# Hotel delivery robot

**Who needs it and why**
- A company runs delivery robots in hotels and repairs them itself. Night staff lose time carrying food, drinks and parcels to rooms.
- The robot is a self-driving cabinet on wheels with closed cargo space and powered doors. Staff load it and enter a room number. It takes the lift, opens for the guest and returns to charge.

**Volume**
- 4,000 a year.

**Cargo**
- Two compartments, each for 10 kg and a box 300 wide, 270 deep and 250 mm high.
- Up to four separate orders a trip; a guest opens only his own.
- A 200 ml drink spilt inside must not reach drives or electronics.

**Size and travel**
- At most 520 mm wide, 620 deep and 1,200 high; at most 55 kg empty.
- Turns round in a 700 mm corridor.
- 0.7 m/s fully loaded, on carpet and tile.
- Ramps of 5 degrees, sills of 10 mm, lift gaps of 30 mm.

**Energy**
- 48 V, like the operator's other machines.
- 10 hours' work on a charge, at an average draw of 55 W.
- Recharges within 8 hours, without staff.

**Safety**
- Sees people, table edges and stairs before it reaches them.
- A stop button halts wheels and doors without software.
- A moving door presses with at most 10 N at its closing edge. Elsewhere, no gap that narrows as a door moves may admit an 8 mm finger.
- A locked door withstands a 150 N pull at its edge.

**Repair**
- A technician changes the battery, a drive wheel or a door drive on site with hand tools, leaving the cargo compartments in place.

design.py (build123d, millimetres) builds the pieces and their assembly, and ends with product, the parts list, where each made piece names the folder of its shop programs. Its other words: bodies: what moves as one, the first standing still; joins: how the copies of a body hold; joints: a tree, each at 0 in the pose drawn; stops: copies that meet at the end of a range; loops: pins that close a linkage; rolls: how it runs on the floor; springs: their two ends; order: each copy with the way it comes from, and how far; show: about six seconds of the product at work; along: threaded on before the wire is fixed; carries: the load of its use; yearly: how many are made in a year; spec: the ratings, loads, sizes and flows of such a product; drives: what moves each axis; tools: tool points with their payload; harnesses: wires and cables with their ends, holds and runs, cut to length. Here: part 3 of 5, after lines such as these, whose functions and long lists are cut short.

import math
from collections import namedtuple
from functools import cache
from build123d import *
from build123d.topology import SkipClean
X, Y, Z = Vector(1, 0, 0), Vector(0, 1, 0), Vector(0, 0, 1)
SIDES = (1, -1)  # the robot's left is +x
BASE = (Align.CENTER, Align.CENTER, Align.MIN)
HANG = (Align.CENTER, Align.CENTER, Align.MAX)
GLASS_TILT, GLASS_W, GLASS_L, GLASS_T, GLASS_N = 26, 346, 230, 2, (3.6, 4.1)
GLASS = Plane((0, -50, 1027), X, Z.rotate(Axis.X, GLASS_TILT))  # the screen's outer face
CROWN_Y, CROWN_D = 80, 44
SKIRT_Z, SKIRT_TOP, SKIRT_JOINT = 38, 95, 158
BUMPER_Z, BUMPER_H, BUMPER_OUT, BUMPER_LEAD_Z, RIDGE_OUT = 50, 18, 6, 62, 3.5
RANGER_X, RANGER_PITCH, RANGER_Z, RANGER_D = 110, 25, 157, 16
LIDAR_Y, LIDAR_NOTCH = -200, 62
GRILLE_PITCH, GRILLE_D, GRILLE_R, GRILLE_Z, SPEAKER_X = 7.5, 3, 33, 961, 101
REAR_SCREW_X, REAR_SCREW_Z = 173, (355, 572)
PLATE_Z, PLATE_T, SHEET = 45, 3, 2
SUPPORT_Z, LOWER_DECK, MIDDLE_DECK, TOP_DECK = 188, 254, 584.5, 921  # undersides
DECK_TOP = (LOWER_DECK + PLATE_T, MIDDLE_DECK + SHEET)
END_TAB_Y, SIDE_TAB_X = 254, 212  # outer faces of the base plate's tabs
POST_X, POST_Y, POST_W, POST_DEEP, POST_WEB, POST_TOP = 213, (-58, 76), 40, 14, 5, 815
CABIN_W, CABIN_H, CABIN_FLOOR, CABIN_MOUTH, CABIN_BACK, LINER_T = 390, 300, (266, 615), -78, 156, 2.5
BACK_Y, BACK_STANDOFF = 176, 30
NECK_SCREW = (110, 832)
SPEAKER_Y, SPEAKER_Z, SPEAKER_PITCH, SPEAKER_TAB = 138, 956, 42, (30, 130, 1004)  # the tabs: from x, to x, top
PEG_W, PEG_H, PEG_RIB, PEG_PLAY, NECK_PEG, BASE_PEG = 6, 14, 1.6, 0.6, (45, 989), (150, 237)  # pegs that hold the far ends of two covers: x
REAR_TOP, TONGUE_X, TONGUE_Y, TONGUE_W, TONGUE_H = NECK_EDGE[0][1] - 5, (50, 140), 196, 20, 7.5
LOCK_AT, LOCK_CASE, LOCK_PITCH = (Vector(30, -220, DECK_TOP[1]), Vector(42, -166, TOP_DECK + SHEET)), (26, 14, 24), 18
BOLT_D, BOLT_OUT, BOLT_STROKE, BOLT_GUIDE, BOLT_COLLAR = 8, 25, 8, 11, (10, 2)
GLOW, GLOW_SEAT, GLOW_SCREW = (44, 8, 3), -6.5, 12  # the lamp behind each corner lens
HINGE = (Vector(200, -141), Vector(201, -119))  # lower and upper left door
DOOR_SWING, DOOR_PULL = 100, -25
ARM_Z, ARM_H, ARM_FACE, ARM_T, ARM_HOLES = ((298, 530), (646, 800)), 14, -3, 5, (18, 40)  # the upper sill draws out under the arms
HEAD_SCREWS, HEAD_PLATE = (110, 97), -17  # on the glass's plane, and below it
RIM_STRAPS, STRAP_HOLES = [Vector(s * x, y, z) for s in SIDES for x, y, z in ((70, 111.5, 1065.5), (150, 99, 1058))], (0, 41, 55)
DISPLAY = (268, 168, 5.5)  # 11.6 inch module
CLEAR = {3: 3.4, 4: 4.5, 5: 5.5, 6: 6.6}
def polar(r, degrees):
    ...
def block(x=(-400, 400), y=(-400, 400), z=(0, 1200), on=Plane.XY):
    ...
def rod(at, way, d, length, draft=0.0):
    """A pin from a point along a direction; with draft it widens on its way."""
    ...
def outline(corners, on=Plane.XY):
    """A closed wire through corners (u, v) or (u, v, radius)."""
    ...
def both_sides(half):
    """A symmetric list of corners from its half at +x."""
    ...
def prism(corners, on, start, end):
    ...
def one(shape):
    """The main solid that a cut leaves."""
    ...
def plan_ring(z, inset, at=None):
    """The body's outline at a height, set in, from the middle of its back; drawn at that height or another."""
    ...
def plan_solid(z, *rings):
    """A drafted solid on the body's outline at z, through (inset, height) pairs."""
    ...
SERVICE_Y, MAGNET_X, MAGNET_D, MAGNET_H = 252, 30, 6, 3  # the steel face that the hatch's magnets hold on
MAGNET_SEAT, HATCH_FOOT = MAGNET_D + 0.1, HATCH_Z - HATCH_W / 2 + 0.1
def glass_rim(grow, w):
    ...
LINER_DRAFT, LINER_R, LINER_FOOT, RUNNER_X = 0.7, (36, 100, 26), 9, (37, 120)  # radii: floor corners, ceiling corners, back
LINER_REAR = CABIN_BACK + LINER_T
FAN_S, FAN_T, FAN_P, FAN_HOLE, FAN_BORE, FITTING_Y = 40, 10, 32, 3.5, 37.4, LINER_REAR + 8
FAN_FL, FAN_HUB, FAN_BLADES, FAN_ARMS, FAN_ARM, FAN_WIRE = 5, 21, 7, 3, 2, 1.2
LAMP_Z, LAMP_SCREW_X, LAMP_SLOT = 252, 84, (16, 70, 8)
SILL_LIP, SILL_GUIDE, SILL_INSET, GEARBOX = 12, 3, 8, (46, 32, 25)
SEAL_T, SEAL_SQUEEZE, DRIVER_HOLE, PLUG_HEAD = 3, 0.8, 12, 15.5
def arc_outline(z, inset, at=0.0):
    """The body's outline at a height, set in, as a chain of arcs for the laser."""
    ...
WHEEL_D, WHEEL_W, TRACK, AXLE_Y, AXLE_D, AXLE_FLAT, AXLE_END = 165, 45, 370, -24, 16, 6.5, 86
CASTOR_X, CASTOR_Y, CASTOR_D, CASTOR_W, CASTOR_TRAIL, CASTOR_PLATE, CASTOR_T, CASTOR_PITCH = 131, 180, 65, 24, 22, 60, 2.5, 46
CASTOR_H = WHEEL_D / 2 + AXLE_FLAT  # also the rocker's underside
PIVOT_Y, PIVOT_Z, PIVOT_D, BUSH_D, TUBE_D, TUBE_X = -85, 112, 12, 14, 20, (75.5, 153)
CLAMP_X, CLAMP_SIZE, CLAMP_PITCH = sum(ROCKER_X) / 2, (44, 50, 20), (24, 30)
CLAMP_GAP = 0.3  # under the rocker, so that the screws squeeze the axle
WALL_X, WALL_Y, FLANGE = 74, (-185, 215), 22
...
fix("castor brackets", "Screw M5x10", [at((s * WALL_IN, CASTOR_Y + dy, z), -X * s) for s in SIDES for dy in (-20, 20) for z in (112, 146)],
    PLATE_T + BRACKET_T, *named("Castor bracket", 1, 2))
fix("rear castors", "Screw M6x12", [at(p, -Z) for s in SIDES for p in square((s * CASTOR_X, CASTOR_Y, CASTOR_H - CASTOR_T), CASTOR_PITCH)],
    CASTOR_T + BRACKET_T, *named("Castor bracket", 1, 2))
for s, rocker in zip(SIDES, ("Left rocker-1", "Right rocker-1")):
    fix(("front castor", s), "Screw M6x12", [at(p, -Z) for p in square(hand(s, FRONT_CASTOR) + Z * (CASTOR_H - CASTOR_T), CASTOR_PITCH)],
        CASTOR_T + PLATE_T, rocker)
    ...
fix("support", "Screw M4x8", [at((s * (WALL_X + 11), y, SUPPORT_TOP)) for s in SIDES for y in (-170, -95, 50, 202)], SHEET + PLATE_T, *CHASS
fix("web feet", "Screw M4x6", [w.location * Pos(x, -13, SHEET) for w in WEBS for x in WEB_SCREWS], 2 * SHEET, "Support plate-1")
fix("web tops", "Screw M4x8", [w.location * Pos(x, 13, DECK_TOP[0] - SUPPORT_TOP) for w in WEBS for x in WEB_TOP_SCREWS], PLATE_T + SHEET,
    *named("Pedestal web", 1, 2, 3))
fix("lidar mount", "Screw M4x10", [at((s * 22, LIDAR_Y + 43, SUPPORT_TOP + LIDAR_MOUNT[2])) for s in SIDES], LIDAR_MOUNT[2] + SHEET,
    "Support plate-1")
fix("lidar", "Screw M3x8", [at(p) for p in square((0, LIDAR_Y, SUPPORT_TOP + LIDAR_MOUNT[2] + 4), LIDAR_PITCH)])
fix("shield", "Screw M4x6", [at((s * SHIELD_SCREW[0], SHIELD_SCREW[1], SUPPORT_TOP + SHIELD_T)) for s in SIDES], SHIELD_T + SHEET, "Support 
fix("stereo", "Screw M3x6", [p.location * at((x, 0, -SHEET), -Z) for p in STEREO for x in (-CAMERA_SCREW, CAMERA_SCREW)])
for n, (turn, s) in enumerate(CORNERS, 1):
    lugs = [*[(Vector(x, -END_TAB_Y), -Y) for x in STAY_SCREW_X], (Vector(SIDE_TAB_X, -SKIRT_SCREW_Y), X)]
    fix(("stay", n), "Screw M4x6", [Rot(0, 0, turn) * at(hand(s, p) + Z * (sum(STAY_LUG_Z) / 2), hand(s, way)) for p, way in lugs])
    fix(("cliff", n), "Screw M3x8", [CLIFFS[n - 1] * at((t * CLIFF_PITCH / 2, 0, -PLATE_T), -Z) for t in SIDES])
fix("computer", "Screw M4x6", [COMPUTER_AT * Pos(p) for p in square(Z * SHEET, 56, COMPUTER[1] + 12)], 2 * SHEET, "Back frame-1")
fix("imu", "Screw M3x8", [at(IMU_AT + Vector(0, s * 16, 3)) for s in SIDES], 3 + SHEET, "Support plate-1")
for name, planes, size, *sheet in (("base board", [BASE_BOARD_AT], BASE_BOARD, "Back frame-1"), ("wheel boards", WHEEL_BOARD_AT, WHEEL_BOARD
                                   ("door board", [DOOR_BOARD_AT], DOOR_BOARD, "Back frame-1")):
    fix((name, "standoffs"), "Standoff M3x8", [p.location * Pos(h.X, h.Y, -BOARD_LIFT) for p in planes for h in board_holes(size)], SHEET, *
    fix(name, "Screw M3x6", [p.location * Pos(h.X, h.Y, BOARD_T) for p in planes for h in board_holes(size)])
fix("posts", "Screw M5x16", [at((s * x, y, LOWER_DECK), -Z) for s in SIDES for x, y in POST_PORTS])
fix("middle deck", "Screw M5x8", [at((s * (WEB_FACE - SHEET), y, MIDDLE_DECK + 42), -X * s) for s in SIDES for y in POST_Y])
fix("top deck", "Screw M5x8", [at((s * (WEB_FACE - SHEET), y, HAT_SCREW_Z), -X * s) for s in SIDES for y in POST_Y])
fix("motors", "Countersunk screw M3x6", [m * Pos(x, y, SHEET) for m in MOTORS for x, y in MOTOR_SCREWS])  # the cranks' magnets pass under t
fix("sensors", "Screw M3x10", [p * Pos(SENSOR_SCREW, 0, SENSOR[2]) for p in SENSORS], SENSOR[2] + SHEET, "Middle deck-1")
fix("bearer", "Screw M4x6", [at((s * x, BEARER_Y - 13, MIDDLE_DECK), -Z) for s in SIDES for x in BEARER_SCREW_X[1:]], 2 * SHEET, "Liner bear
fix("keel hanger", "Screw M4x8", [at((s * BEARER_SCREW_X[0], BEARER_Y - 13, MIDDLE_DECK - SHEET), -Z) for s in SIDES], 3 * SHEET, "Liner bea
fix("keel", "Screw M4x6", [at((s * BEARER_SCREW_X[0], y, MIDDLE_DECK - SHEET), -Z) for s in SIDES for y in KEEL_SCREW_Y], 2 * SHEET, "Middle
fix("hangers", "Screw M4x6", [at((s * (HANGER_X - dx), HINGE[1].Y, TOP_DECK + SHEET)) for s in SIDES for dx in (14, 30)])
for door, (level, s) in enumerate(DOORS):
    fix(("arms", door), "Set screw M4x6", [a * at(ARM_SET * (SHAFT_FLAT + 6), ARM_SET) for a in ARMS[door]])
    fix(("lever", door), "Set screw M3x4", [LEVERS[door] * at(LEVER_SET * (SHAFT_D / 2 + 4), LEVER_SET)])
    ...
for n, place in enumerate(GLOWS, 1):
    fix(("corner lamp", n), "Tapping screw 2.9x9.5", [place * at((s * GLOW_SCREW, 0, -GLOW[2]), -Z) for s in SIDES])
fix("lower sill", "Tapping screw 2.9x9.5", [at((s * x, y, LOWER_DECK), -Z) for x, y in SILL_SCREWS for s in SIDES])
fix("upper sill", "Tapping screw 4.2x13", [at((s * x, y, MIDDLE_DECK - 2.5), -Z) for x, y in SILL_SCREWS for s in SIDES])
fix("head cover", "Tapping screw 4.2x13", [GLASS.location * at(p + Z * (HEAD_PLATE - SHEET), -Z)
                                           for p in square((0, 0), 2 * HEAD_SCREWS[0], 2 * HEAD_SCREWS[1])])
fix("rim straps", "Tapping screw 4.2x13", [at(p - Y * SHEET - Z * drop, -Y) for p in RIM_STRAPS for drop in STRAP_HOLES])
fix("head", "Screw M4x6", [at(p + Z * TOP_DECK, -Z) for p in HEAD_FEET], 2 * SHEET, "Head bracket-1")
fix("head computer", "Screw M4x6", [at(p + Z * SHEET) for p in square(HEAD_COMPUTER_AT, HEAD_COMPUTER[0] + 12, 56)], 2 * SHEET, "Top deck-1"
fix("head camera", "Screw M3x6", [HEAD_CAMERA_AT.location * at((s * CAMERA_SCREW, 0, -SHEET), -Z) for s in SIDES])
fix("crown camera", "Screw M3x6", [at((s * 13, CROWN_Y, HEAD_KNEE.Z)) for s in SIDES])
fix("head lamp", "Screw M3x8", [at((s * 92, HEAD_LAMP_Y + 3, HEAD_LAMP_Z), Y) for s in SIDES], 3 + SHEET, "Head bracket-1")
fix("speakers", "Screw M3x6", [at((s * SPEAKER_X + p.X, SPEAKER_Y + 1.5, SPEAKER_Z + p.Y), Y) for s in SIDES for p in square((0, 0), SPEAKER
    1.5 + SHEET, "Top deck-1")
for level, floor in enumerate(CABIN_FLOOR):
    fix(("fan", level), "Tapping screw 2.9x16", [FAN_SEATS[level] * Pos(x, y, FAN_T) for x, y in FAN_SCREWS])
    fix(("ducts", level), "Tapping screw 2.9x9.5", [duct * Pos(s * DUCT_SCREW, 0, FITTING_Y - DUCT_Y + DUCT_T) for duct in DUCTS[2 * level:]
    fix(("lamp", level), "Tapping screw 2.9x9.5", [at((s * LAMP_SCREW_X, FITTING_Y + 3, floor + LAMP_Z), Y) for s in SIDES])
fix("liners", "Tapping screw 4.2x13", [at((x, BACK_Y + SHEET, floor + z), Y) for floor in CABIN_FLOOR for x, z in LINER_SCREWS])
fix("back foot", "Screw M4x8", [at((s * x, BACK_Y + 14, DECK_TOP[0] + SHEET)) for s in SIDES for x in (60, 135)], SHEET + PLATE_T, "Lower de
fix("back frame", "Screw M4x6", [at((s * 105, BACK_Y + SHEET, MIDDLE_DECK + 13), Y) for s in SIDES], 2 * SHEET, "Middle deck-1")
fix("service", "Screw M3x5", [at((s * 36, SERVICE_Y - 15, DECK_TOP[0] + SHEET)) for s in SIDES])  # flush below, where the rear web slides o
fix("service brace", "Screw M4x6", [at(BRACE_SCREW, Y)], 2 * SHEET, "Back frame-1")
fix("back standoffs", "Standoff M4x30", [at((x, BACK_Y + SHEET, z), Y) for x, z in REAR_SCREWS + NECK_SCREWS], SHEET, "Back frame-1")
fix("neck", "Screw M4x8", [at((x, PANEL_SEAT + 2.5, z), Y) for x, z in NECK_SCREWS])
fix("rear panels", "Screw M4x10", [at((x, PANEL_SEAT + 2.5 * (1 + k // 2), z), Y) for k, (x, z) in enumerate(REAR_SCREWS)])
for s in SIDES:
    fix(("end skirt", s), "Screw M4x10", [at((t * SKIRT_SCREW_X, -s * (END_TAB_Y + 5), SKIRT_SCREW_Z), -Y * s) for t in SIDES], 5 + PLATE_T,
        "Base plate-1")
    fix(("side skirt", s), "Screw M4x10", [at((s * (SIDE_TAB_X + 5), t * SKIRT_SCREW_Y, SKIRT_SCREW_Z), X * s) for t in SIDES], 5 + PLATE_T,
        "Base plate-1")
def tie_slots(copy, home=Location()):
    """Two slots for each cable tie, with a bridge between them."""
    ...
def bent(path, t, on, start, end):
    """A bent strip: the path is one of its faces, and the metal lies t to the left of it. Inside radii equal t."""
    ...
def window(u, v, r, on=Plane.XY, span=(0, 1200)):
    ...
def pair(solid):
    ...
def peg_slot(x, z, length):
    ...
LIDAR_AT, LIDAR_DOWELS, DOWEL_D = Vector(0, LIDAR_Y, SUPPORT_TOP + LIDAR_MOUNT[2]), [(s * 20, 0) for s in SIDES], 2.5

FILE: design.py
def make_lidar_shield():
    """Closes the base cover's notch, within the lidar's blind sector."""
    x, front, rear, low = LIDAR_NOTCH / 2 - 0.5, SHIELD_Y, SHIELD_SCREW[1] + 9, SUPPORT_TOP + 24
    with BuildPart() as shield:
        add(bent([(-x, rear), (-x, front), (x, front), (x, rear)], SHIELD_T, Plane.XY, low, LOWER_DECK - 1))
        add(pair(bent([(x - SHIELD_T, low), (x - SHIELD_T, SUPPORT_TOP), (SHIELD_SCREW[0] + 8, SUPPORT_TOP)], SHIELD_T, Plane.XZ, -rear, 18 - rear)))
        add(screw_holes("shield"), mode=Mode.SUBTRACT)
    return shield.part


def bearing_seats(*hinges):
    return [seat for h in hinges for seat in pair(rod(h, Z, BEARING_SEAT, 1000))]


def lock_seats(level):
    doors = [("lock", DOORS.index((level, s))) for s in SIDES]
    return pair(rod(LOCK_AT[level] + Z, -Z, BOLT_D + 0.5, SHEET + 2)) + screw_holes(*doors)


def make_lower_deck():
    hinge = HINGE[0]
    sweep = prism([(p.X, p.Y) for p in (hinge, hinge + polar(30, -10), hinge + Vector(30, 52), hinge + Vector(15, 52), hinge + Vector(15, 30),
                                        hinge + Vector(-22, 30), hinge + polar(30, 150))], Plane.XY, 0, 300)
    with BuildPart() as deck:
        extrude(arc_outline(LOWER_DECK, SILL_INSET, LOWER_DECK), PLATE_T, dir=Z)
        add(pair(one(sweep.cut(rod(hinge - Z, Z, 24, 400)))), mode=Mode.SUBTRACT)  # the doors' rear edges swing through here
        add([window((-44, 44), (BACK_Y - 14, BACK_Y + 21), 6), block((-TAIL_GATE[0] / 2, TAIL_GATE[0] / 2), (BACK_Y, 400)),
             window((-146, -108), (BACK_Y + 24, 400), 6)], mode=Mode.SUBTRACT)  # the harnesses' tails are lifted in from behind
        add(bearing_seats(hinge) + screw_holes("web tops", "posts", "lower sill") + screw_holes("service", tapped=True) + nut_holes("Lower deck-1"),
            mode=Mode.SUBTRACT)
    return deck.part


def make_middle_deck():
    edge = POST_X - POST_DEEP - 2
    with BuildPart() as deck:
        extrude(arc_outline(MIDDLE_DECK + 1, 4, MIDDLE_DECK), SHEET, dir=Z)
        add([block(y=(BACK_Y - 8, 400)), *pair(window((edge, 300), (HINGE[1].Y + 14, 300), 3))], mode=Mode.SUBTRACT)
        add(pair(block((POST_X + 0.5, 300))), mode=Mode.SUBTRACT)
        for y in POST_Y:
            add(pair(bent([(edge, MIDDLE_DECK), (WEB_FACE, MIDDLE_DECK), (WEB_FACE, MIDDLE_DECK + 52)], SHEET, Plane.XZ, -y - 8.5, 8.5 - y)))
        add(pair(bent([(BACK_Y - 8, MIDDLE_DECK), (BACK_Y, MIDDLE_DECK), (BACK_Y, MIDDLE_DECK + 21)], SHEET, Plane.YZ, 70, 185)))
        add(bearing_seats(*HINGE) + lock_seats(0) + [h for p in MOTOR_AT for h in pair(rod(p, Z, 11, 1000))], mode=Mode.SUBTRACT)
        add(screw_holes("motors", "middle deck", "bearer", "keel hanger", "upper sill") + nut_holes("Middle deck-1") + tie_slots("Middle deck-1"),
            mode=Mode.SUBTRACT)
        with Locations(*FIX["motors"][1]):
            CounterSinkHole(CLEAR[3] / 2, COUNTERSINK / 2, SHEET, 90)
    return deck.part


BEARER_AT = Pos(0, BEARER_Y, DECK_TOP[1])


def make_liner_bearer():
    high = CABIN_FLOOR[1] - LINER_FOOT - DECK_TOP[1] + (BEARER_Y + 3 - CABIN_MOUTH) * math.tan(math.radians(LINER_DRAFT)) - SHEET
    with BuildPart() as bearer:
        add(bent([(-FLANGE, 0), (SHEET / 2, 0), (SHEET / 2, high), (FLANGE, high)], SHEET, Plane.YZ, -BEARER_L / 2, BEARER_L / 2))
        add(block((-BEARER_GATE[0] / 2, BEARER_GATE[0] / 2), (-5, 5), (-1, BEARER_GATE[1])), mode=Mode.SUBTRACT)  # the doors' harnesses
        add(nut_holes("Liner bearer-1", BEARER_AT), mode=Mode.SUBTRACT)
    return bearer.part


def make_deck_keel():
    half = [(KEEL_HALF[0], MIDDLE_DECK - KEEL_DEEP), (KEEL_HALF[1], MIDDLE_DECK - SHEET), (BEARER_SCREW_X[0] + 8, MIDDLE_DECK - SHEET)]
    with BuildPart() as keel:
        add(bent([(-x, z) for x, z in half[::-1]] + half, SHEET, Plane.XZ, -KEEL_Y[1], -KEEL_Y[0]))
        add(screw_holes("keel", "keel hanger"), mode=Mode.SUBTRACT)
    return keel.part

def make_top_deck():
    top, foot, front, rear = TOP_DECK + SHEET, HAT_SCREW_Z - 10, POST_Y[0] - 8.5, POST_Y[1] + 8.5
    plan = [(95, TOP_DECK_FRONT, 30), (HAT_X - 6, -135, 15), (HAT_X - 6, rear + 12, 10), (SPEAKER_X + 34, SPEAKER_Y - 8)]
    with BuildPart() as deck:
        add(bent([(WEB_FACE, foot), (WEB_FACE, HAT_KNEE), (HAT_X, top), (-HAT_X, top), (-WEB_FACE, HAT_KNEE), (-WEB_FACE, foot)], SHEET, Plane.XZ,
                 -rear, -front))
        slant = Plane((WEB_FACE, 0, HAT_KNEE), Y, (top - HAT_KNEE, 0, WEB_FACE - HAT_X))
        add(pair(window((front + 17, rear - 17), (-80, 18), 8, slant, (-40, 10))), mode=Mode.SUBTRACT)  # leaves a leg for each post
        add(prism(both_sides(plan), Plane.XY, TOP_DECK, top))
        add(pair(bent([(SPEAKER_Y - 8, TOP_DECK), (SPEAKER_Y, TOP_DECK), (SPEAKER_Y, SPEAKER_TAB[2])], SHEET, Plane.YZ, *SPEAKER_TAB[:2])))
        add(pair(prism([(NECK_PEG[0] + 15, SPEAKER_TAB[2]), SPEAKER_TAB[1:], (SPEAKER_TAB[1], SPEAKER_Z + 29)], Plane.XZ, -150, -120)), mode=Mode.SUBTRACT)
        add(pair(rod((SPEAKER_X, SPEAKER_Y - 5, SPEAKER_Z), Y, 48, 10)) + pair(peg_slot(*NECK_PEG, 10)), mode=Mode.SUBTRACT)
        add(block((-25, 25), (-300, CAMERA_KNEE.Y + 8)), mode=Mode.SUBTRACT)
        add(bent([(p.Y, p.Z) for p in (HEAD_CAMERA_AT.from_local_coords((0, 8)), CAMERA_KNEE, CAMERA_KNEE + Y * 8)], SHEET, Plane.YZ, -22, 22))
        add(window((-3, 3), (-3, 20), 2, HEAD_CAMERA_AT, (-4, 1)), mode=Mode.SUBTRACT)  # the camera's lead
        with BuildSketch(Plane.XY.offset(TOP_DECK)):  # the hangers are set to their shafts in slots
            with Locations(*[(p.position.X, p.position.Y) for p in FIX["hangers"][1]]):
                SlotCenterToCenter(2 * HANGER_SET, CLEAR[4])
        extrude(amount=SHEET, mode=Mode.SUBTRACT)
        add(screw_holes("top deck", "head", "head camera") + lock_seats(1) + nut_holes("Top deck-1") + tie_slots("Top deck-1"), mode=Mode.SUBTRACT)
    return deck.part


def make_bearing_hanger():
    top, lean = TOP_DECK - EAR_Z - BRACKET_T, HANGER_X - HINGE[1].X
    with BuildPart() as hanger:
        add(bent([(lean - 38, top), (lean, top), (-22, -BRACKET_T), (0, -BRACKET_T)], BRACKET_T, Plane.XZ, -EAR_R, EAR_R))
        Cylinder(EAR_R, BRACKET_T, align=HANG)
        Cylinder(BEARING_SEAT / 2, BRACKET_T, align=HANG, mode=Mode.SUBTRACT)
        add(screw_holes("hangers", tapped=True, home=HANGERS[0]), mode=Mode.SUBTRACT)
    return hanger.part


def make_head_bracket():
    front, foot = GLASS.from_local_coords((0, -HEAD_SCREWS[1] - 10, HEAD_PLATE)), TOP_DECK + SHEET
    along, root_v, x = Plane(GLASS.origin, X, -GLASS.y_dir), (-45, 55), HEAD_LEG_X
    a, b = (GLASS.from_local_coords((0, v, HEAD_PLATE - 10)) for v in root_v)
    with BuildPart() as bracket:
        add(bent([(HEAD_LAMP_Y, HEAD_LAMP_Z - 9), (HEAD_LAMP_Y, HEAD_KNEE.Z), (HEAD_KNEE.Y, HEAD_KNEE.Z), (front.Y, front.Z)], SHEET, Plane.YZ, 8 - x,
                 x - 8))
        add(pair(block((102, 200), (HEAD_SCREWS[1] + 9, 300), (-100, 0), GLASS)), mode=Mode.SUBTRACT)
        add(pair(bent([(x, HEAD_PLATE - 10), (x, HEAD_PLATE), (x - 8, HEAD_PLATE)], SHEET, along, -root_v[1], -root_v[0])))
        add(pair(prism([(a.Y, a.Z), (HEAD_FOOT_Y[0], foot + 10), (HEAD_FOOT_Y[1], foot + 10), (b.Y, b.Z)], Plane.YZ, x - SHEET, x)))
        add(pair(bent([(x - SHEET, foot + 10), (x - SHEET, foot), (x + 20, foot)], SHEET, Plane.XZ, -HEAD_FOOT_Y[1], -HEAD_FOOT_Y[0])))
        add(window((-95, 95), (-78, 78), 15, GLASS, (HEAD_PLATE - 5, 0)), mode=Mode.SUBTRACT)
        add(rod((0, CROWN_Y, HEAD_KNEE.Z - 5), Z, 15, 10), mode=Mode.SUBTRACT)
        add(screw_holes("head cover", "crown camera") + nut_holes("Head bracket-1"), mode=Mode.SUBTRACT)
    return bracket.part


def make_rim_strap():
    with BuildPart() as strap:
        with BuildSketch():
            SlotCenterPoint((STRAP_HOLES[-1] / 2, 0), (0, 0), 9)
            with Locations(*[(x, 0) for x in STRAP_HOLES]):
                Circle(CLEAR[4] / 2, mode=Mode.SUBTRACT)
        extrude(amount=SHEET)
    return strap.part


def make_back_frame():
    low, top, half, span = DECK_TOP[0], NECK_SCREW[1] + 10, REAR_SCREW_X + 11, (-BACK_Y - SHEET, -BACK_Y)
    lug = [(TONGUE_Y + 8, REAR_TOP + 4.5), (BACK_Y, REAR_TOP + 4.5), (BACK_Y, top)]
    with BuildPart() as frame:
        add(window((-half, half), (low + 8, top), 6, Plane.XZ, span))
        add(pair(bent([(BACK_Y, low + 8), (BACK_Y, low), (BACK_Y + FLANGE, low)], SHEET, Plane.YZ, 45, 150)))
        for x in TONGUE_X:  # slotted lugs for the upper rear panel
            add(pair(bent(lug, SHEET, Plane.YZ, x - TONGUE_W / 2 - 7, x + TONGUE_W / 2 + 7)))
            add(pair(block((x - TONGUE_W / 2 - 1.5, x + TONGUE_W / 2 + 1.5), (TONGUE_Y - 0.4, TONGUE_Y + 2.5), (top, top + 10))), mode=Mode.SUBTRACT)
        add([window((42, 150), (398, 555), 8, Plane.XZ, span), window((-150, -42), (493, 555), 8, Plane.XZ, span)], mode=Mode.SUBTRACT)
        add([window((-150, -42), (625, 818), 8, Plane.XZ, span), window((42, 150), (745, 818), 8, Plane.XZ, span),
             window((26, 64), (587, 611), 8, Plane.XZ, span)], mode=Mode.SUBTRACT)
        add(screw_holes("back foot", "back frame", "liners") + nut_holes("Back frame-1") + tie_slots("Back frame-1"), mode=Mode.SUBTRACT)
    return frame.part


def make_service_panel():
    (x, y, z), knee = BRACE_SCREW, SERVICE_TOP + 6
    with BuildPart() as panel:
        add(bent([(SERVICE_Y - 24, DECK_TOP[0]), (SERVICE_Y, DECK_TOP[0]), (SERVICE_Y, SERVICE_TOP)], SHEET, Plane.YZ, -50, 50))
        fillet(panel.edges().filter_by(Axis.Y).group_by(Axis.Z)[-1], 10)
        add(bent([(SERVICE_Y, SERVICE_TOP), (SERVICE_Y, knee), (y, knee), (y, z + 8)], SHEET, Plane.YZ, x - BRACE_W / 2, x + BRACE_W / 2))
        with BuildSketch(Plane(BRACE_SCREW, Z, Y)):
            SlotCenterToCenter(2 * BRACE_SET, CLEAR[4])
        extrude(amount=-SHEET, mode=Mode.SUBTRACT)
        add([rod(SWITCH_AT + Y, -Y, 20.2, 5), rod(SOCKET_AT + Y, -Y, SOCKET_D + 0.2, 5), *screw_holes("service")], mode=Mode.SUBTRACT)
    return panel.part


# ---------------------------------------------------------------- profiles, shafts and the door linkage
PORT_D, PORT_TAP = 4.2, 18
POST_PROFILE = both_sides([(POST_W / 2, 0, 1), (POST_W / 2, POST_DEEP, 4.9), (POST_W / 2 - 10, POST_DEEP, 4.9), (POST_W / 2 - 10, POST_WEB, 1)])
POSTS = [at((s * POST_X, y, DECK_TOP[0]), Z, Y * s) for s in SIDES for y in POST_Y]


def make_post():
    with BuildPart() as post:
        add(prism(POST_PROFILE, Plane.XY, 0, POST_TOP - DECK_TOP[0]))
        with Locations(*PORTS):
            Cylinder(PORT_D / 2, POST_TOP, align=BASE, mode=Mode.SUBTRACT)
            Cylinder(2.5, PORT_TAP, align=BASE, mode=Mode.SUBTRACT)
        add(screw_holes(("panel", 0), ("panel", 2), home=POSTS[0]) + screw_holes("middle deck", "top deck", tapped=True, home=POSTS[0]),
            mode=Mode.SUBTRACT)
    return post.part


CLAMP_TOP = AXLE_FLAT - CLAMP_GAP
CLAMP_PROFILE = both_sides([(CLAMP_SIZE[1] / 2, CLAMP_TOP - CLAMP_SIZE[2], 3), (CLAMP_SIZE[1] / 2, CLAMP_TOP, 1), (AXLE_D / 2 + 0.15, CLAMP_TOP, 1),
                            (AXLE_D / 2 + 0.15, -AXLE_D / 2, AXLE_D / 2)])


def make_axle_clamp():
    with BuildPart() as clamp:
        add(prism(CLAMP_PROFILE, Plane.YZ, -CLAMP_SIZE[0] / 2, CLAMP_SIZE[0] / 2))
        with GridLocations(*CLAMP_PITCH, 2, 2):
            Hole(CLEAR[6] / 2)
    return clamp.part


TUBE_L = TUBE_X[1] - TUBE_X[0]


def make_pivot_tube():
    with BuildPart() as tube:
        Cylinder(TUBE_D / 2, TUBE_L, align=BASE)
        Hole(BUSH_D / 2)
        chamfer(tube.edges().filter_by(GeomType.CIRCLE), 0.5)
    return tube.part


PIVOT_GROOVE, PIVOT_HALF = (TUBE_X[1] + 1.2, 10, 1.3), TUBE_X[1] + 5  # groove: place, diameter, width; DIN 6799 10
SHAFT_GROOVE = (6, 0.8)  # DIN 6799 6


def grooved_shaft(d, start, end, grooves, floor, width):
    with BuildPart() as shaft:
        with Locations((0, 0, start)):
            Cylinder(d / 2, end - start, align=BASE)
        chamfer(shaft.edges().filter_by(GeomType.CIRCLE), 0.5)
        with BuildSketch(*[Plane.XY.offset(z) for z in grooves]):
            Circle(d)
            Circle(floor / 2, mode=Mode.SUBTRACT)
        extrude(amount=width, mode=Mode.SUBTRACT)
    return shaft.part


def make_pivot_shaft():
    place, floor, width = PIVOT_GROOVE
    return grooved_shaft(PIVOT_D, -PIVOT_HALF, PIVOT_HALF, (place, -place - width), floor, width)


def groove_places(level):
    return [z + (CLIP_T - SHAFT_GROOVE[1]) / 2 for z in CLIP_Z[level]]


def door_shaft(level):
    foot, head = SHAFT_Z[level]
    with BuildPart() as shaft:
        add(grooved_shaft(SHAFT_D, 0, head - foot, [z - foot for z in groove_places(level)], *SHAFT_GROOVE))
        add([block((SHAFT_FLAT, SHAFT_D), z=(a - foot, b - foot)) for a, b in FLAT_Z[level]], mode=Mode.SUBTRACT)
    return shaft.part


def make_lower_door_shaft():
    return door_shaft(0)


def make_upper_door_shaft():
    return door_shaft(1)


HUB_BORE, CRANK_BORE, LINK_EYE = SHAFT_D + 0.03, MOTOR_SHAFT_D + 0.03, PIN_D + 0.03
ARM_LUG, LEVER_HUB, CRANK_HUB = 10, 8.5, 7.5  # from the axis to the face that the set screw enters
PUNCH_DRAFT = 10


def arm_face():
    with BuildSketch() as plan:
        add(Face(outline([(ARM_FACE - ARM_T, 0), (ARM_FACE - ARM_T, -ARM_HOLES[1] - 7, 1.5), (ARM_FACE, -ARM_HOLES[1] - 7, 1.5), (ARM_FACE, -10, 3),
                          (4, -5)])))
        Circle(ARM_T - ARM_FACE)
        with Locations(Rot(0, 0, FLAT_WAY - DOOR_PULL) * Pos(ARM_LUG / 2, 0)):
            RectangleRounded(ARM_LUG, 10, 1.5)
    return plan.face()


def make_door_arm():
    with BuildPart() as arm:
        extrude(arm_face(), ARM_H / 2, both=True)
        Hole(HUB_BORE / 2)
        add([rod((0, 0, 0), ARM_SET, 4, 12), *[rod((0, -q, 0), -X, CLEAR[4], 12) for q in ARM_HOLES]], mode=Mode.SUBTRACT)
    return arm.part


def lever_face():
    with BuildSketch() as plan:
        Circle(LEVER_HUB)
        SlotCenterPoint((THROW / 2, 0), (THROW, 0), 2 * PIN_D)
    return plan.face()


def d_bore(d, flat, degrees=0):
    with BuildSketch() as bore:
        Circle(d / 2)
        with Locations(Rot(0, 0, degrees) * Pos(flat + 0.015, 0)):
            Rectangle(d, d, align=(Align.MIN, Align.CENTER), mode=Mode.SUBTRACT)
    return bore.face()


def lever_bore():
    return d_bore(HUB_BORE, SHAFT_FLAT, FLAT_WAY - LEVER_WAY[1])


def lever_blank():
    d, high = LEVER_STEP
    with BuildPart() as blank:
        extrude(lever_face(), LEVER_T / 2, both=True)
        add([rod(Z * s * (LEVER_T / 2 + high), -Z * s, d, high, PUNCH_DRAFT) for s in SIDES])
        extrude(lever_bore(), LEVER_T, both=True, mode=Mode.SUBTRACT)
    return blank.part


def make_door_lever():
    with BuildPart() as lever:
        add(lever_blank())
        with Locations((THROW, 0)):
            Hole(1.5)
        add(rod((0, 0, 0), LEVER_SET, 3, 12), mode=Mode.SUBTRACT)
    return lever.part


def crank_face():
    """The crank runs on past its pin. The magnet stands proud on it, with the steel as its back iron, and gives the end sensors 25 mT through the deck."""
    with BuildSketch() as plan:
        Circle(CRANK_HUB)
        SlotCenterPoint((SENSE_R / 2, 0), (SENSE_R, 0), MAGNET_D + 4.5)
    return plan.face()


def crank_bore():
    return d_bore(CRANK_BORE, MOTOR_FLAT)


def crank_blank():
    with BuildPart() as blank:
        extrude(crank_face().moved(Pos(0, 0, CRANK_TOP)), CRANK_T, dir=-Z)
        add(rod(-Z * LEVER_T / 2, Z, 2 * CRANK_HUB, CRANK_HUB_T))
        add(rod((SENSE_R, 0, CRANK_TOP - MAGNET_SUNK), Z, MAGNET_SEAT, MAGNET_H, PUNCH_DRAFT), mode=Mode.SUBTRACT)
        extrude(crank_bore(), CRANK_HUB_T, both=True, mode=Mode.SUBTRACT)
    return blank.part


def make_door_crank():
    with BuildPart() as crank:
        add(crank_blank())
        with Locations((THROW, 0)):
            Hole(1.5)
        add(rod(Z * (CRANK_HUB_T - LEVER_T) / 2, -X, 3, 12), mode=Mode.SUBTRACT)
    return crank.part


def door_link(length, bow=0):
    """Its bar lies to one side of the eyes, clear of the hubs."""
    back = [(0, PIN_D), (LINK_RAMP, PIN_D + bow), (length - LINK_RAMP, PIN_D + bow), (length, PIN_D)]
    with BuildPart() as link:
        with BuildSketch():
            Polygon(*[(x, y - LINK_W) for x, y in back], *back[::-1], align=None)
            with Locations((0, 0), (length, 0)):
                Circle(PIN_D)
                Circle(LINK_EYE / 2, mode=Mode.SUBTRACT)
        extrude(amount=LINK_T / 2, both=True)
    return link.part


def make_short_link():
    return door_link(LINK_L[0])


def make_long_link():
    return door_link(LINK_L[1], LINK_BOW)


def make_damper_spring():
    with BuildPart() as spring:
        Cylinder(SPRING_D / 2, DAMPER_L - 2 * SPRING_SEAT, align=BASE)
        Hole(SPRING_D / 2 - SPRING_WIRE)
    return spring.part


def bare_board(size):
    with BuildPart() as board:
        with BuildSketch():
            RectangleRounded(*size, BOARD_CORNER)
            with Locations(*board_holes(size)):
                Circle(1.6, mode=Mode.SUBTRACT)
        extrude(amount=BOARD_T)
    return board.part


def make_base_board():
    return bare_board(BASE_BOARD)


def make_wheel_board():
    return bare_board(WHEEL_BOARD)


def make_door_board():
    return bare_board(DOOR_BOARD)


# ---------------------------------------------------------------- standard parts
BUTTON_HEAD = {3: (5.7, 1.65, 2), 4: (7.6, 2.2, 2.5), 5: (9.5, 2.75, 3), 6: (10.5, 3.3, 4)}  # ISO 7380: across, high, key
CAP_HEAD = {6: (10, 6, 5)}  # ISO 4762
FLAT_HEAD = {3: 5.6}  # DIN 965
PAN_HEAD = {2.9: (5.5, 2.41), 4.2: (8, 3.49)}
STANDOFF = {3: (5.5, 6), 4: (7, 8)}  # across flats, length of the stud
PITCH = {3: 0.5, 4: 0.7}
SHOULDER, EYE_BUSH_D, BUSH_OVERSIZE = 2.5, 8, 0.08


def hexagon(flats, z0, z1):
    return prism([tuple(polar(flats / math.sqrt(3), 60 * k))[:2] for k in range(6)], Plane.XY, z0, z1)


def turned(*corners):
    """A solid of revolution about z, through corners (r, z) or (r, z, radius)."""
    with BuildPart() as part:
        revolve(Face(outline(corners, Plane.XZ)), Axis.Z)
    return part.part


def make_ring(d, bore, length):
    return turned((bore / 2, 0), (d / 2, 0), (d / 2, length), (bore / 2, length))


def make_screw(kind):
    (d, length), r = size_of(kind), size_of(kind)[0] / 2
    shank = [(0, -length), (0.8 * r, -length), (r, 0.2 * r - length), (r, 0)]
    with BuildPart() as screw:
        if kind.startswith("Tapping"):
            head, high = PAN_HEAD[d]
            add(turned((0, -length), (0.3, -length), (r, 0.8 * d - length), (r, 0), (head / 2, 0), (head / 2, high, high / 2), (0, high)))
            with Locations((0, 0, high)):
                Box(d, d / 5, high / 2, align=HANG, mode=Mode.SUBTRACT)
                Box(d / 5, d, high / 2, align=HANG, mode=Mode.SUBTRACT)
        elif kind.startswith("Countersunk"):
            rim, seat = FLAT_HEAD[d] / 2, COUNTERSINK / 2
            add(turned(*shank[:-1], (r, r - seat), (rim, rim - seat), (rim, 0), (0, 0)))
            Box(d, d / 5, r, align=HANG, mode=Mode.SUBTRACT)
            Box(d / 5, d, r, align=HANG, mode=Mode.SUBTRACT)
        elif kind.startswith("Standoff"):
            flats, stud = STANDOFF[d]
            add([hexagon(flats, 0, length), rod((0, 0, 0), -Z, d, stud)])
            add(rod((0, 0, length), -Z, d, stud), mode=Mode.SUBTRACT)
        else:
            if kind.startswith("Set"):
                high, key, rim = 0, d / 2, []
            elif kind.startswith("Shoulder"):
                high, key = SHOULDER + 1.3, 2
                rim = [(PIN_D / 2 - 0.01, 0), (PIN_D / 2 - 0.01, SHOULDER), (3.5, SHOULDER), (3.5, high)]
            elif kind.startswith("Cap"):
                head, high, key = CAP_HEAD[d]
                rim = [(head / 2, 0), (head / 2, high - 0.6), (head / 2 - 0.6, high)]
            else:
                head, high, key = BUTTON_HEAD[d]
                rim = [(head / 2, 0), (head / 2, high / 5), (0.39 * head, 0.75 * high, high), (0.65 * key, high)]
            add(turned(*shank, *rim, (0, high)))
            add(hexagon(key, high - 0.6 * key, high), mode=Mode.SUBTRACT)
    return screw.part


def make_nut(d, flats, high):
    with BuildPart() as nut:
        add(hexagon(flats, 0, high))
        Hole(d / 2)
    return nut.part


def make_clinch_nut(d):
    shank, body, high = CLINCH[d]
    return turned((d / 2, -0.9), (shank / 2, -0.9), (shank / 2, 0), (body / 2, 0), (body / 2, high), (d / 2, high))


def make_clip(groove, outside, t):
    with BuildPart() as clip:
        add(make_ring(outside, groove, t))
        add(prism([(0, -0.42 * groove), (outside, -0.48 * groove), (outside, 0.48 * groove), (0, 0.42 * groove)], Plane.XY, 0, t), mode=Mode.SUBTRACT)
    return clip.part


def make_bush():
    r = (BUSH_D + BUSH_OVERSIZE) / 2
    return turned((PIVOT_D / 2 + 0.03, 1), (PIVOT_D / 2 + 0.03, -11), (r - 0.3, -11), (r, -10.4), (r, 0), (TUBE_D / 2, 0), (TUBE_D / 2, 1))


def make_outer_ring():
    d, width, flange, t = BEARING
    return turned((5.5, t - 0.3), (5.5, t - width + 0.3), (6.9, t - width + 0.3), (6.9, t - width), (d / 2, t - width), (d / 2, 0), (flange / 2, 0),
                  (flange / 2, t), (6.9, t), (6.9, t - 0.3))


def make_inner_ring():
    top, foot = BEARING[3], BEARING[3] - BEARING[1]
    return turned((SHAFT_D / 2, foot), (5.3, foot), (5.3, top), (SHAFT_D / 2, top))


def make_magnet():
    return turned((0, 0), (MAGNET_D / 2, 0), (MAGNET_D / 2, MAGNET_H), (0, MAGNET_H))


def make_dowel():
    return turned((0, 0), (DOWEL_D / 2, 0), (DOWEL_D / 2, 8), (0, 8))


def make_diamond_pin():
    """Its head is relieved toward the dowel, so that it sets only the lidar's heading."""
    with BuildPart() as pin:
        add(make_dowel())
        with BuildSketch(Plane.XY.offset(LIDAR_MOUNT[2])):
            Circle(DOWEL_D)
            Polygon(*both_sides([(0, -1.8), (0.9, 0), (0, 1.8)]), mode=Mode.SUBTRACT)
        extrude(amount=LIDAR_MOUNT[2], mode=Mode.SUBTRACT)
    return pin.part


def make_hole_plug():
    """Soft and watertight. Its bead is low enough to pass the posts."""
    r, deep = DRIVER_HOLE / 2, LINER_T + 1.3
    return turned((0, 0), (r - 2, 0), (r - 2, -deep), (r - 0.3, -deep), (r + 0.6, -LINER_T - 0.1), (r, -LINER_T), (r, 0), (PLUG_HEAD / 2, 0),
                  (PLUG_HEAD / 2, 1.5, 1), (0, 1.5))


def make_grommet():
    hole, bore, flange, lip = GROMMET
    return turned((bore / 2, lip, 1.5), (bore / 2, -SHEET - lip, 1.5), (flange / 2, -SHEET - lip, 1.5), (flange / 2, -SHEET), (hole / 2, -SHEET),
                  (hole / 2, 0), (flange / 2, 0), (flange / 2, lip, 1.5))


# ---------------------------------------------------------------- bought drives and running gear
DRUM_D, HUB_BEARING, AXLE_LEAD = 126, (35, 10), 6  # the leads leave through a slot in the axle's end
GEARBOX_END, CAN, TAG = 14.5, (24.4, 31), (8, 0.5, 2.8)
CAN_END = GEARBOX_END - GEARBOX[0] - CAN[1]
CASTOR_AXLE = Vector(0, CASTOR_TRAIL, CASTOR_D / 2 - CASTOR_H)


def make_hub_stator():
    """Axle, two ball bearings and the wound core."""
    end, face = AXLE_END - TRACK / 2, WHEEL_W / 2 - 3
    with BuildPart() as stator:
        with BuildSketch():
            Circle(52)
            with PolarLocations(45, 27):
                Rectangle(16, 2.5, mode=Mode.SUBTRACT)
        extrude(amount=9, both=True)
        add([rod((0, 0, end), Z, AXLE_D, face - end), *[rod((0, 0, s * face), -Z * s, *HUB_BEARING) for s in SIDES]])
        add([block((AXLE_FLAT, AXLE_D), z=(end, -WHEEL_W / 2 - 2)), block((-3.5, 3.5), z=(end, end + 2 * AXLE_LEAD))], mode=Mode.SUBTRACT)
    return stator.part


def make_hub_rotor():
    """Drum with its magnet ring and both side covers."""
    w, seat, r = WHEEL_W / 2, HUB_BEARING[0] / 2 + 0.03, DRUM_D / 2
    inside = [(seat, w - 2.9), (seat, 10), (seat + 4, 10), (seat + 4, w - 5), (r - 5, w - 5), (r - 5, 10), (52.6, 10)]
    outside = [(seat + 6, w), (seat + 9, w - 2), (r - 7, w - 2), (r - 6, w), (r, w)]
    under = lambda corners: [(a, -b) for a, b in corners[::-1]]
    return turned((0, w), *outside, *under(outside), (AXLE_D / 2 + 0.3, -w), (AXLE_D / 2 + 0.3, 2.9 - w), *under(inside)[::-1], *inside[::-1],
                  (0, w - 2.9))


def make_tyre():
    return turned((DRUM_D / 2, -WHEEL_W / 2), (WHEEL_D / 2, -WHEEL_W / 2, 12), (WHEEL_D / 2, WHEEL_W / 2, 12), (DRUM_D / 2, WHEEL_W / 2))


def make_castor_plate():
    with BuildPart() as plate:
        with BuildSketch():
            RectangleRounded(CASTOR_PLATE, CASTOR_PLATE, 6)
            with GridLocations(CASTOR_PITCH, CASTOR_PITCH, 2, 2):
                Circle(CLEAR[6] / 2, mode=Mode.SUBTRACT)
        extrude(amount=-CASTOR_T)
        add(turned((0, -2), (22, -2), (22, -9, 3), (6, -9), (6, -14.2), (14, -14.2), (14, -18, 2), (0, -18)))  # ball races and king pin
    return plate.part


def make_castor_fork():
    y, z, gap = CASTOR_AXLE.Y, CASTOR_AXLE.Z, CASTOR_W / 2 + 1.2
    with BuildPart() as fork:
        add(turned((6.05, -9.1), (25, -9.1, 2), (25, -14.1), (6.05, -14.1)))
        add(pair(prism([(-18, -14), (y - 9, z - 9, 9), (y + 12, z - 9, 9), (18, -14)], Plane.YZ, gap + 1, gap + 3.5)))
        add([rod((-gap - 5, y, z), X, 8, 2 * gap + 10), *pair(rod((gap - 1, y, z), X, 40, 2.2))])  # axle and thread guards
    return fork.part


def make_castor_wheel():
    return turned((4.05, -CASTOR_W / 2), (CASTOR_D / 2, -CASTOR_W / 2, 7), (CASTOR_D / 2, CASTOR_W / 2, 7), (4.05, CASTOR_W / 2))


def damper_end(*barrel):
    with BuildPart() as end:
        Cylinder(7, EYE_W - 0.4, rotation=(0, 90, 0))
        add(turned((0, 5), (4, 5), (4, SPRING_SEAT - 3), (SPRING_D / 2 + 1, SPRING_SEAT - 3), (SPRING_D / 2 + 1, SPRING_SEAT), (9, SPRING_SEAT),
                   *barrel))
        Cylinder(EYE_BUSH_D / 2 + 0.05, EYE_W, rotation=(0, 90, 0), mode=Mode.SUBTRACT)
    return end.part


def make_damper_body():
    return damper_end((9, 67), (3.05, 67), (3.05, SPRING_SEAT), (0, SPRING_SEAT))


def make_damper_rod():
    return damper_end((9, SPRING_SEAT + 4), (3, SPRING_SEAT + 4), (3, 70), (0, 70))


def make_gearbox():
    with BuildPart() as gearbox:
        with BuildSketch():
            with Locations((GEARBOX_END - GEARBOX[0] / 2, 0)):
                RectangleRounded(*GEARBOX[:2], 3)
        extrude(amount=-GEARBOX[2])
        Cylinder(5, 0.8, align=BASE)
        Cylinder(3.05, 2 * GEARBOX[2], mode=Mode.SUBTRACT)
        with Locations(*MOTOR_SCREWS):
            Cylinder(1.5, 5, align=HANG, mode=Mode.SUBTRACT)
    return gearbox.part


def make_motor_can():
    with BuildPart() as can:
        add(rod((CAN_END, 0, -GEARBOX[2] / 2), X, *CAN))
        fillet(can.faces().sort_by(Axis.X)[0].edges(), 1.5)
        add(rod((CAN_END, 0, -GEARBOX[2] / 2), -X, 9.8, 2.4))
    return can.part

def make_motor_tags():
    with BuildPart() as tags:
        with Locations(*[(CAN_END - TAG[0] / 2, s * 8, -GEARBOX[2] / 2) for s in SIDES]):
            Box(*TAG)
    return tags.part


def make_motor_shaft():
    with BuildPart() as shaft:
        add(rod((0, 0, -GEARBOX[2]), Z, MOTOR_SHAFT_D, GEARBOX[2] + 14))
        chamfer(shaft.edges().filter_by(GeomType.CIRCLE), 0.4)
        add(block((MOTOR_FLAT, 4), z=(2, 15)), mode=Mode.SUBTRACT)
    return shaft.part


# ---------------------------------------------------------------- bought electrics
PLUG = {"XT60": (14, 7, 8), "JST PH 2": (5.8, 4.5, 4.5), "JST PH 3": (7.8, 4.5, 4.5), "JST PH 4": (9.8, 4.5, 4.5), "JST PH 6": (13.8, 4.5, 4.5),
        "JST VH 2": (7.9, 8.5, 7),
        "Micro-Fit 2x2": (6.9, 6.9, 6), "USB-A": (12.2, 4.7, 12), "USB-C": (8.4, 2.6, 6.5), "RJ45": (11.8, 6.9, 13)}  # the nose: along the row, across it, deep
RANGER_L, RANGER_SUNK, IMU, SCREEN, SCREEN_HUMP = 16, 1.2, (24, 24, 14), (257, 144), (90, 40, 10)
HEAD_CAMERA, CROWN_CAMERA, HEAD_LAMP, LAMP, REED = (52, 14, 18), (34, 22, 12), (200, 10, 3), (180, 16, 3), (28, 8, 6)
LOCK_SOCKET = (9, 4, 7)
# Each unit's sockets: plug, middle of the mouth, way out, and way of the row.
SOCKETS = {
    "Battery": {"power": ("XT60", (10, -108, BATTERY[2]), Z, X), "data": ("JST PH 2", (32, -108, BATTERY[2]), Z, X)},
    "Navigation computer": {name: (plug, (COMPUTER[0] / 2, y, 16), X, Y) for name, plug, y in (
        ("left stereo", "USB-A", -35), ("right stereo", "USB-A", -16), ("lidar", "USB-A", 3), ("supply", "Micro-Fit 2x2", 20),
        ("network", "RJ45", 35))},
    "Inertial unit": {"data": ("JST PH 4", (0, 0, IMU[2]), Z, X)},
    "Ranger": {"data": ("JST PH 3", (0, 0, -RANGER_L), -Z, X)},
    "Cliff sensor": {"data": ("JST PH 3", (0, CLIFF[1] / 2, CLIFF[2] / 2), Y, X)},
    "Corner lamp": {"supply": ("JST PH 2", (3.5 - GLOW[0] / 2, GLOW[1] / 2, -2.5), Y, X)},
    "Bumper": {"switch": ("JST PH 2", (0, -END_TAB_Y - 4, BUMPER_LEAD_Z), Y, X)},
    "End sensor": {"data": ("JST PH 3", (SENSOR[0] - 4, 0, SENSOR[2] / 2), X, Y)},
    "Lock case": {"coil": ("JST PH 2", (0, LOCK_CASE[1] / 2 + LOCK_SOCKET[1], LOCK_SOCKET[2]), Y, X)},
    "Display": {"data": ("USB-C", (0, SCREEN_HUMP[1] / 2, -GLASS_T - DISPLAY[2] - 5.5), Y, X)},
    "Head computer": {name: (plug, (x, s * HEAD_COMPUTER[1] / 2, 13), Y * s, X) for name, plug, x, s in (
        ("right speaker", "JST PH 2", -62, 1), ("supply", "JST VH 2", -38, 1), ("network", "RJ45", -18, 1), ("crown camera", "JST PH 4", 4, 1),
        ("display", "USB-C", 24, 1),
        ("lamp", "JST PH 3", 44, 1), ("left speaker", "JST PH 2", 62, 1), ("camera", "JST PH 4", 0, -1))}}
AERIALS = [(s * 52, -HEAD_COMPUTER[1] / 2, 15) for s in SIDES]  # SMA


def sockets(unit):
    return [block((-w / 2 - 0.2, w / 2 + 0.2), (-h / 2 - 0.2, h / 2 + 0.2), (-deep, 1), Plane(p, row, out))
            for plug, p, out, row in SOCKETS[unit].values() for w, h, deep in [PLUG[plug]]]


def make_battery():
    with BuildPart() as pack:
        Box(*BATTERY, align=BASE)
        fillet(pack.edges(), 4)
        add(sockets("Battery"), mode=Mode.SUBTRACT)
    return pack.part


def make_lidar():
    with BuildPart() as lidar:
        with BuildSketch():
            RectangleRounded(60, 60, 5)
        extrude(amount=4)
        add(turned((0, 1), (29.5, 1), (29.5, 32, 3), (24, 32), (22, 53, 3), (0, 53)))
        with GridLocations(LIDAR_PITCH, LIDAR_PITCH, 2, 2):
            Cylinder(CLEAR[3] / 2, 4, align=BASE, mode=Mode.SUBTRACT)
        with Locations(*LIDAR_DOWELS):
            Cylinder(DOWEL_D / 2 + 0.02, 4, align=BASE, mode=Mode.SUBTRACT)
    return lidar.part


def depth_camera(size, baseline):
    with BuildPart() as camera:
        with BuildSketch():
            RectangleRounded(*size[:2], 4)
        extrude(amount=size[2] - 3)
        add([rod((s * baseline / 2, 0, 1), Z, 8, size[2] - 1) for s in SIDES])
        add([rod((s * CAMERA_SCREW, 0, 0), Z, 3, 5) for s in SIDES], mode=Mode.SUBTRACT)
    return camera.part


def make_stereo_camera():
    return depth_camera(STEREO_SIZE, 20)


def make_ranger():
    with BuildPart() as ranger:
        Cylinder(RANGER_D / 2, RANGER_L, align=HANG)
        fillet(ranger.edges().group_by(Axis.Z)[-1], 1)
        add(sockets("Ranger"), mode=Mode.SUBTRACT)
    return ranger.part


def finned_case(size, unit):
    with BuildPart() as case:
        with BuildSketch():
            RectangleRounded(*size[:2], 2)
        extrude(amount=size[2])
        with Locations((0, 0, size[2])), GridLocations(8, 0, int(size[0] / 8) - 1, 1):
            Box(5, size[1], size[2] / 6, align=HANG, mode=Mode.SUBTRACT)
        add(sockets(unit), mode=Mode.SUBTRACT)
    return case.part


def make_navigation_computer():
    with BuildPart() as computer:
        with BuildSketch():
            RectangleRounded(72, COMPUTER[1] + 22, 4)
        extrude(amount=SHEET)
        add(finned_case(COMPUTER, "Navigation computer"))
        add(screw_holes("computer", home=COMPUTER_AT), mode=Mode.SUBTRACT)
    return computer.part


def make_head_computer():
    with BuildPart() as computer:
        with BuildSketch():
            RectangleRounded(HEAD_COMPUTER[0] + 22, 72, 4)
        extrude(amount=SHEET)
        add([finned_case(HEAD_COMPUTER, "Head computer"), *[rod(p, -Y, 6.35, 7) for p in AERIALS]])
        add(screw_holes("head computer", home=Pos(HEAD_COMPUTER_AT)), mode=Mode.SUBTRACT)
    return computer.part


def make_aerial():
    return turned((0, 7), (3.175, 7), (3.175, 0), (5, 0), (5, 25), (4, 80, 3), (0, 80))


def make_inertial_unit():
    with BuildPart() as unit:
        Box(*IMU, align=BASE)
        Box(IMU[0], 42, 3, align=BASE)
        add(screw_holes("imu", home=Pos(IMU_AT)) + sockets("Inertial unit"), mode=Mode.SUBTRACT)
    return unit.part


def make_cover_glass():
    with BuildPart() as glass:
        extrude(Face(glass_rim(0, 0).moved(GLASS.location.inverse())), GLASS_T, dir=-Z)
        Box(*SCREEN, GLASS_T, align=HANG, mode=Mode.SUBTRACT)
    return glass.part


def make_display():
    with BuildPart() as display:
        Box(*SCREEN, GLASS_T, align=HANG)
        with Locations((0, 0, -GLASS_T)):
            Box(*DISPLAY, align=HANG)
            Box(*SCREEN_HUMP[:2], DISPLAY[2] + SCREEN_HUMP[2], align=HANG)
        add(sockets("Display"), mode=Mode.SUBTRACT)
    return display.part


def make_head_camera():
    return depth_camera(HEAD_CAMERA, 40)


def make_crown_camera():
    with BuildPart() as camera:
        Box(*CROWN_CAMERA, align=HANG)
        Cylinder(7, 13, align=BASE)
        add([rod((s * 13, 0, 0), -Z, 3, 5) for s in SIDES], mode=Mode.SUBTRACT)
    return camera.part


def light_bar(size, screw_x, hole, lenses):
    with BuildPart() as bar:
        with BuildSketch():
            RectangleRounded(*size[:2], 2)
            with GridLocations(2 * screw_x, 0, 2, 1):
                Circle(hole / 2, mode=Mode.SUBTRACT)
        extrude(amount=size[2])
        add(lenses)
    return bar.part


def make_head_lamp():
    return light_bar(HEAD_LAMP, 92, CLEAR[3], [block((x - 2.5, x + 2.5), (-2.5, 2.5), (1, HEAD_LAMP[2] + 1.6)) for x in range(-80, 81, 20)])


def make_cabin_lamp():
    return light_bar(LAMP, LAMP_SCREW_X, CLEAR[3], [block((-LAMP_SLOT[1] - 3, LAMP_SLOT[1] + 3), (-6, 6), (LINER_REAR - FITTING_Y, 1))])


def make_speaker():
    with BuildPart() as speaker:
        with BuildSketch():
            RectangleRounded(52, 52, 5)
            Circle(22, mode=Mode.SUBTRACT)
            with GridLocations(SPEAKER_PITCH, SPEAKER_PITCH, 2, 2):
                Circle(CLEAR[3] / 2, mode=Mode.SUBTRACT)
        extrude(amount=1.5)
        add(turned((0, -22), (16, -22), (16, -11), (23, -3), (23, 1), (19, 1), (7, -6), (0, -4)))
    return speaker.part


def make_fan_frame():
    with BuildPart() as frame:
        with BuildSketch(Plane.XY, Plane.XY.offset(FAN_T - FAN_FL)):
            RectangleRounded(FAN_S, FAN_S, (FAN_S - FAN_P) * 0.42)
        extrude(amount=FAN_FL)
        with Locations((0, 0, FAN_T / 2)):
            Cylinder(FAN_S / 2 - 0.2, FAN_T)
            Cylinder(FAN_BORE / 2, FAN_T, mode=Mode.SUBTRACT)
        with Locations((0, 0, FAN_ARM / 2)):
            Cylinder(FAN_HUB / 2, FAN_ARM)  # motor's base, with the circuit board inside
        reach = (FAN_BORE + 1 - FAN_HUB) / 2 + 1
        for k in range(FAN_ARMS):
            with Locations(Location((0, 0, 0), (0, 0, 360 / FAN_ARMS * k - 90)) * Location((FAN_HUB / 2 - 1 + reach / 2, 0, FAN_ARM / 2))):
                Box(reach, 2 * FAN_WIRE + 1.4, FAN_ARM)
        with Locations(*[(x, y, FAN_T / 2) for x in (-FAN_P / 2, FAN_P / 2) for y in (-FAN_P / 2, FAN_P / 2)]):
            Cylinder(FAN_HOLE / 2, FAN_T, mode=Mode.SUBTRACT)
        with Locations((0, -FAN_HUB / 2 + 1 - FAN_S / 2, FAN_WIRE / 2)):
            Box(2 * FAN_WIRE + 0.1, FAN_S, FAN_WIRE + 0.1, mode=Mode.SUBTRACT)  # the leads' channel, out through the flange
    return frame.part


def make_fan_rotor():
    low, high = FAN_ARM + 0.4, FAN_T - 0.5
    tall, tip = high - low - 0.8, FAN_BORE / 2 - 0.012 * FAN_S - 0.1
    with BuildPart() as blade:
        for r, lean in ((FAN_HUB / 2 - 0.6, 48), (tip + 2, 28)):
            c, s = math.cos(math.radians(lean)), math.sin(math.radians(lean))
            half = tall / s / 2 * 0.94
            with BuildSketch(Plane((r, 0, (low + high) / 2), (0, c, s), (1, 0, 0))):
                with BuildLine():
                    ThreePointArc((-half, 0), (0, half * 0.14 + 0.5 + FAN_S / 150), (half, 0))
                    ThreePointArc((half, 0), (0, half * 0.14), (-half, 0))
                make_face()
        loft()
        with Locations((0, 0, (low + high) / 2)):
            Cylinder(tip, high - low, mode=Mode.INTERSECT)
    with BuildPart() as rotor:
        with Locations((0, 0, (low + high) / 2)):
            Cylinder(FAN_HUB / 2, high - low)
        fillet(rotor.edges().group_by(Axis.Z)[-1], FAN_HUB * 0.04)
        for k in range(FAN_BLADES):
            add(blade.part.rotate(Axis.Z, 360 / FAN_BLADES * k))
    return rotor.part


def make_reed_switch():
    with BuildPart() as switch:
        Box(*REED, align=BASE)
    return switch.part


def make_end_sensor():
    with BuildPart() as sensor:
        with Locations((SENSOR[0] / 2 - 4, 0)):
            Box(*SENSOR, align=BASE)
        with Locations((SENSOR_SCREW, 0)):
            Hole(CLEAR[3] / 2)
        add(sockets("End sensor"), mode=Mode.SUBTRACT)
    return sensor.part


STOP_PLATE_T, STOP_DEEP, STOP_TABS = 0.8, 28, square((0, 0), 8.8, 13.3)


def make_stop_body():
    return turned((0, -9.5), (8, -9.5), (8, 0), (10, 0), (10, 5, 1.2), (6.7, 5), (6.7, 0), (0, 0))


def make_stop_head():
    return turned((0, 4), (6.6, 4), (6.6, 13), (15, 13, 1.5), (15, 27, 7), (0, 27))


def make_stop_contacts():
    with BuildPart() as contacts:
        add([block((-10, 10), (-10, 10), (-15.5, -9.5)), block((-8.7, 8.7), (-8.9, 8.9), (-STOP_DEEP, -15))])
        with Locations(*[p - Z * STOP_DEEP for p in STOP_TABS]):
            Box(2.8, 0.5, 6, align=HANG)
    return contacts.part


def make_main_switch():
    with BuildPart() as switch:
        add(turned((0, -14), (9.9, -14), (9.9, 0), (11.5, 0), (11.5, 2, 1), (8, 2), (8, 5, 2), (0, 5)))
        add(pair(prism([(9, -SHEET), (10.6, -SHEET), (9, -9)], Plane.XZ, -2, 2)))  # barbs
        with Locations((0, 0, -14)), GridLocations(0, 7, 1, 2):
            Box(4.8, 0.8, 8, align=HANG)
    return switch.part


def make_charge_socket():
    r = SOCKET_D / 2
    with BuildPart() as socket:
        add(turned((0, -13), (4, -13), (4, -9), (r, -9), (r, 0), (7.5, 0), (7.5, 1.5), (r, 1.5), (r, 6), (4.6, 6), (4.6, -3), (0, -3)))
        add(pair(rod((2, 0, -4), Z, 1, 7)))
    return socket.part


def make_lock_case():
    with BuildPart() as case:
        with BuildSketch():
            RectangleRounded(*LOCK_CASE[:2], 1.5)
        extrude(amount=LOCK_CASE[2])
        with Locations((0, (LOCK_CASE[1] + LOCK_SOCKET[1]) / 2, LOCK_SOCKET[2])):
            Box(*LOCK_SOCKET)
        add(sockets("Lock case"), mode=Mode.SUBTRACT)
        Cylinder(BOLT_D / 2 + 0.05, BOLT_GUIDE, align=BASE, mode=Mode.SUBTRACT)
        add(rod(Z * BOLT_GUIDE, Z, BOLT_COLLAR[0] + 0.4, BOLT_COLLAR[1] + BOLT_STROKE), mode=Mode.SUBTRACT)
        with GridLocations(LOCK_PITCH, 0, 2, 1):
            Cylinder(1.5, 5, align=BASE, mode=Mode.SUBTRACT)
    return case.part


def make_lock_bolt():
    """Bevelled in front, so that a closing door lifts it; its collar ends the stroke both ways."""
    with BuildPart() as bolt:
        add([rod(-Z * BOLT_OUT, Z, BOLT_D, BOLT_OUT + BOLT_GUIDE), rod(Z * BOLT_GUIDE, Z, *BOLT_COLLAR)])
        add(prism([(3, -BOLT_OUT), (3 - BOLT_D, -BOLT_OUT), (3 - BOLT_D, BOLT_D - BOLT_OUT)], Plane.YZ, -BOLT_D, BOLT_D), mode=Mode.SUBTRACT)
    return bolt.part


def make_cliff_sensor():
    with BuildPart() as sensor:
        Box(*CLIFF, align=BASE)
        fillet(sensor.edges().filter_by(Axis.Y), 2)
        add(rod((0, -CLIFF[1] / 2, CLIFF[2] / 2), -Y, 6, 1))
        add([rod((s * CLIFF_PITCH / 2, 0, 0), Z, 3, 6) for s in SIDES] + sockets("Cliff sensor"), mode=Mode.SUBTRACT)
    return sensor.part


def make_corner_lamp():
    with BuildPart() as lamp:
        add(Pos(0, 0, -GLOW[2]) * light_bar(GLOW, GLOW_SCREW, CLEAR[3], [block((x - 1.5, x + 1.5), (-1.5, 1.5), (1, GLOW[2] + 1)) for x in (-5, 0, 5, 19)]))
        add(block((-GLOW[0] / 2, 7 - GLOW[0] / 2), (-GLOW[1] / 2, GLOW[1] / 2), (-5.6, 0.6)))
        add(sockets("Corner lamp"), mode=Mode.SUBTRACT)
    return lamp.part


def make_bumper():
    z = BUMPER_Z + BUMPER_H / 2
    with BuildPart() as strip:
        add(plan_solid(z, (1, BUMPER_Z), (2 - BUMPER_OUT, BUMPER_Z + 1), (-BUMPER_OUT, BUMPER_Z + 5), (-BUMPER_OUT, z + 4), (2 - BUMPER_OUT, z + 8),
                       (1, z + 9)))
        add(Solid.make_loft([plan_ring(z + s * 12, -0.05) for s in SIDES], ruled=True), mode=Mode.SUBTRACT)
        add(block(y=(-300, -SKIRT_JOINT - 8)), mode=Mode.INTERSECT)
        add(block((-4.5, 4.5), (-270, -END_TAB_Y - 4), (BUMPER_LEAD_Z - 3.5, BUMPER_LEAD_Z + 3.5)))
        add(sockets("Bumper"), mode=Mode.SUBTRACT)
    return strip.part


# ---------------------------------------------------------------- where every copy stands
HANDS, LEVELS = {1: "left", -1: "right"}, ("lower", "upper")
DOOR_NAMES = [f"{LEVELS[level]} {HANDS[side]}" for level, side in DOORS]
HALF_TURN = Rot(0, 0, 180)
CABINS = [Pos(0, 0, floor - CABIN_FLOOR[0]) for floor in CABIN_FLOOR]
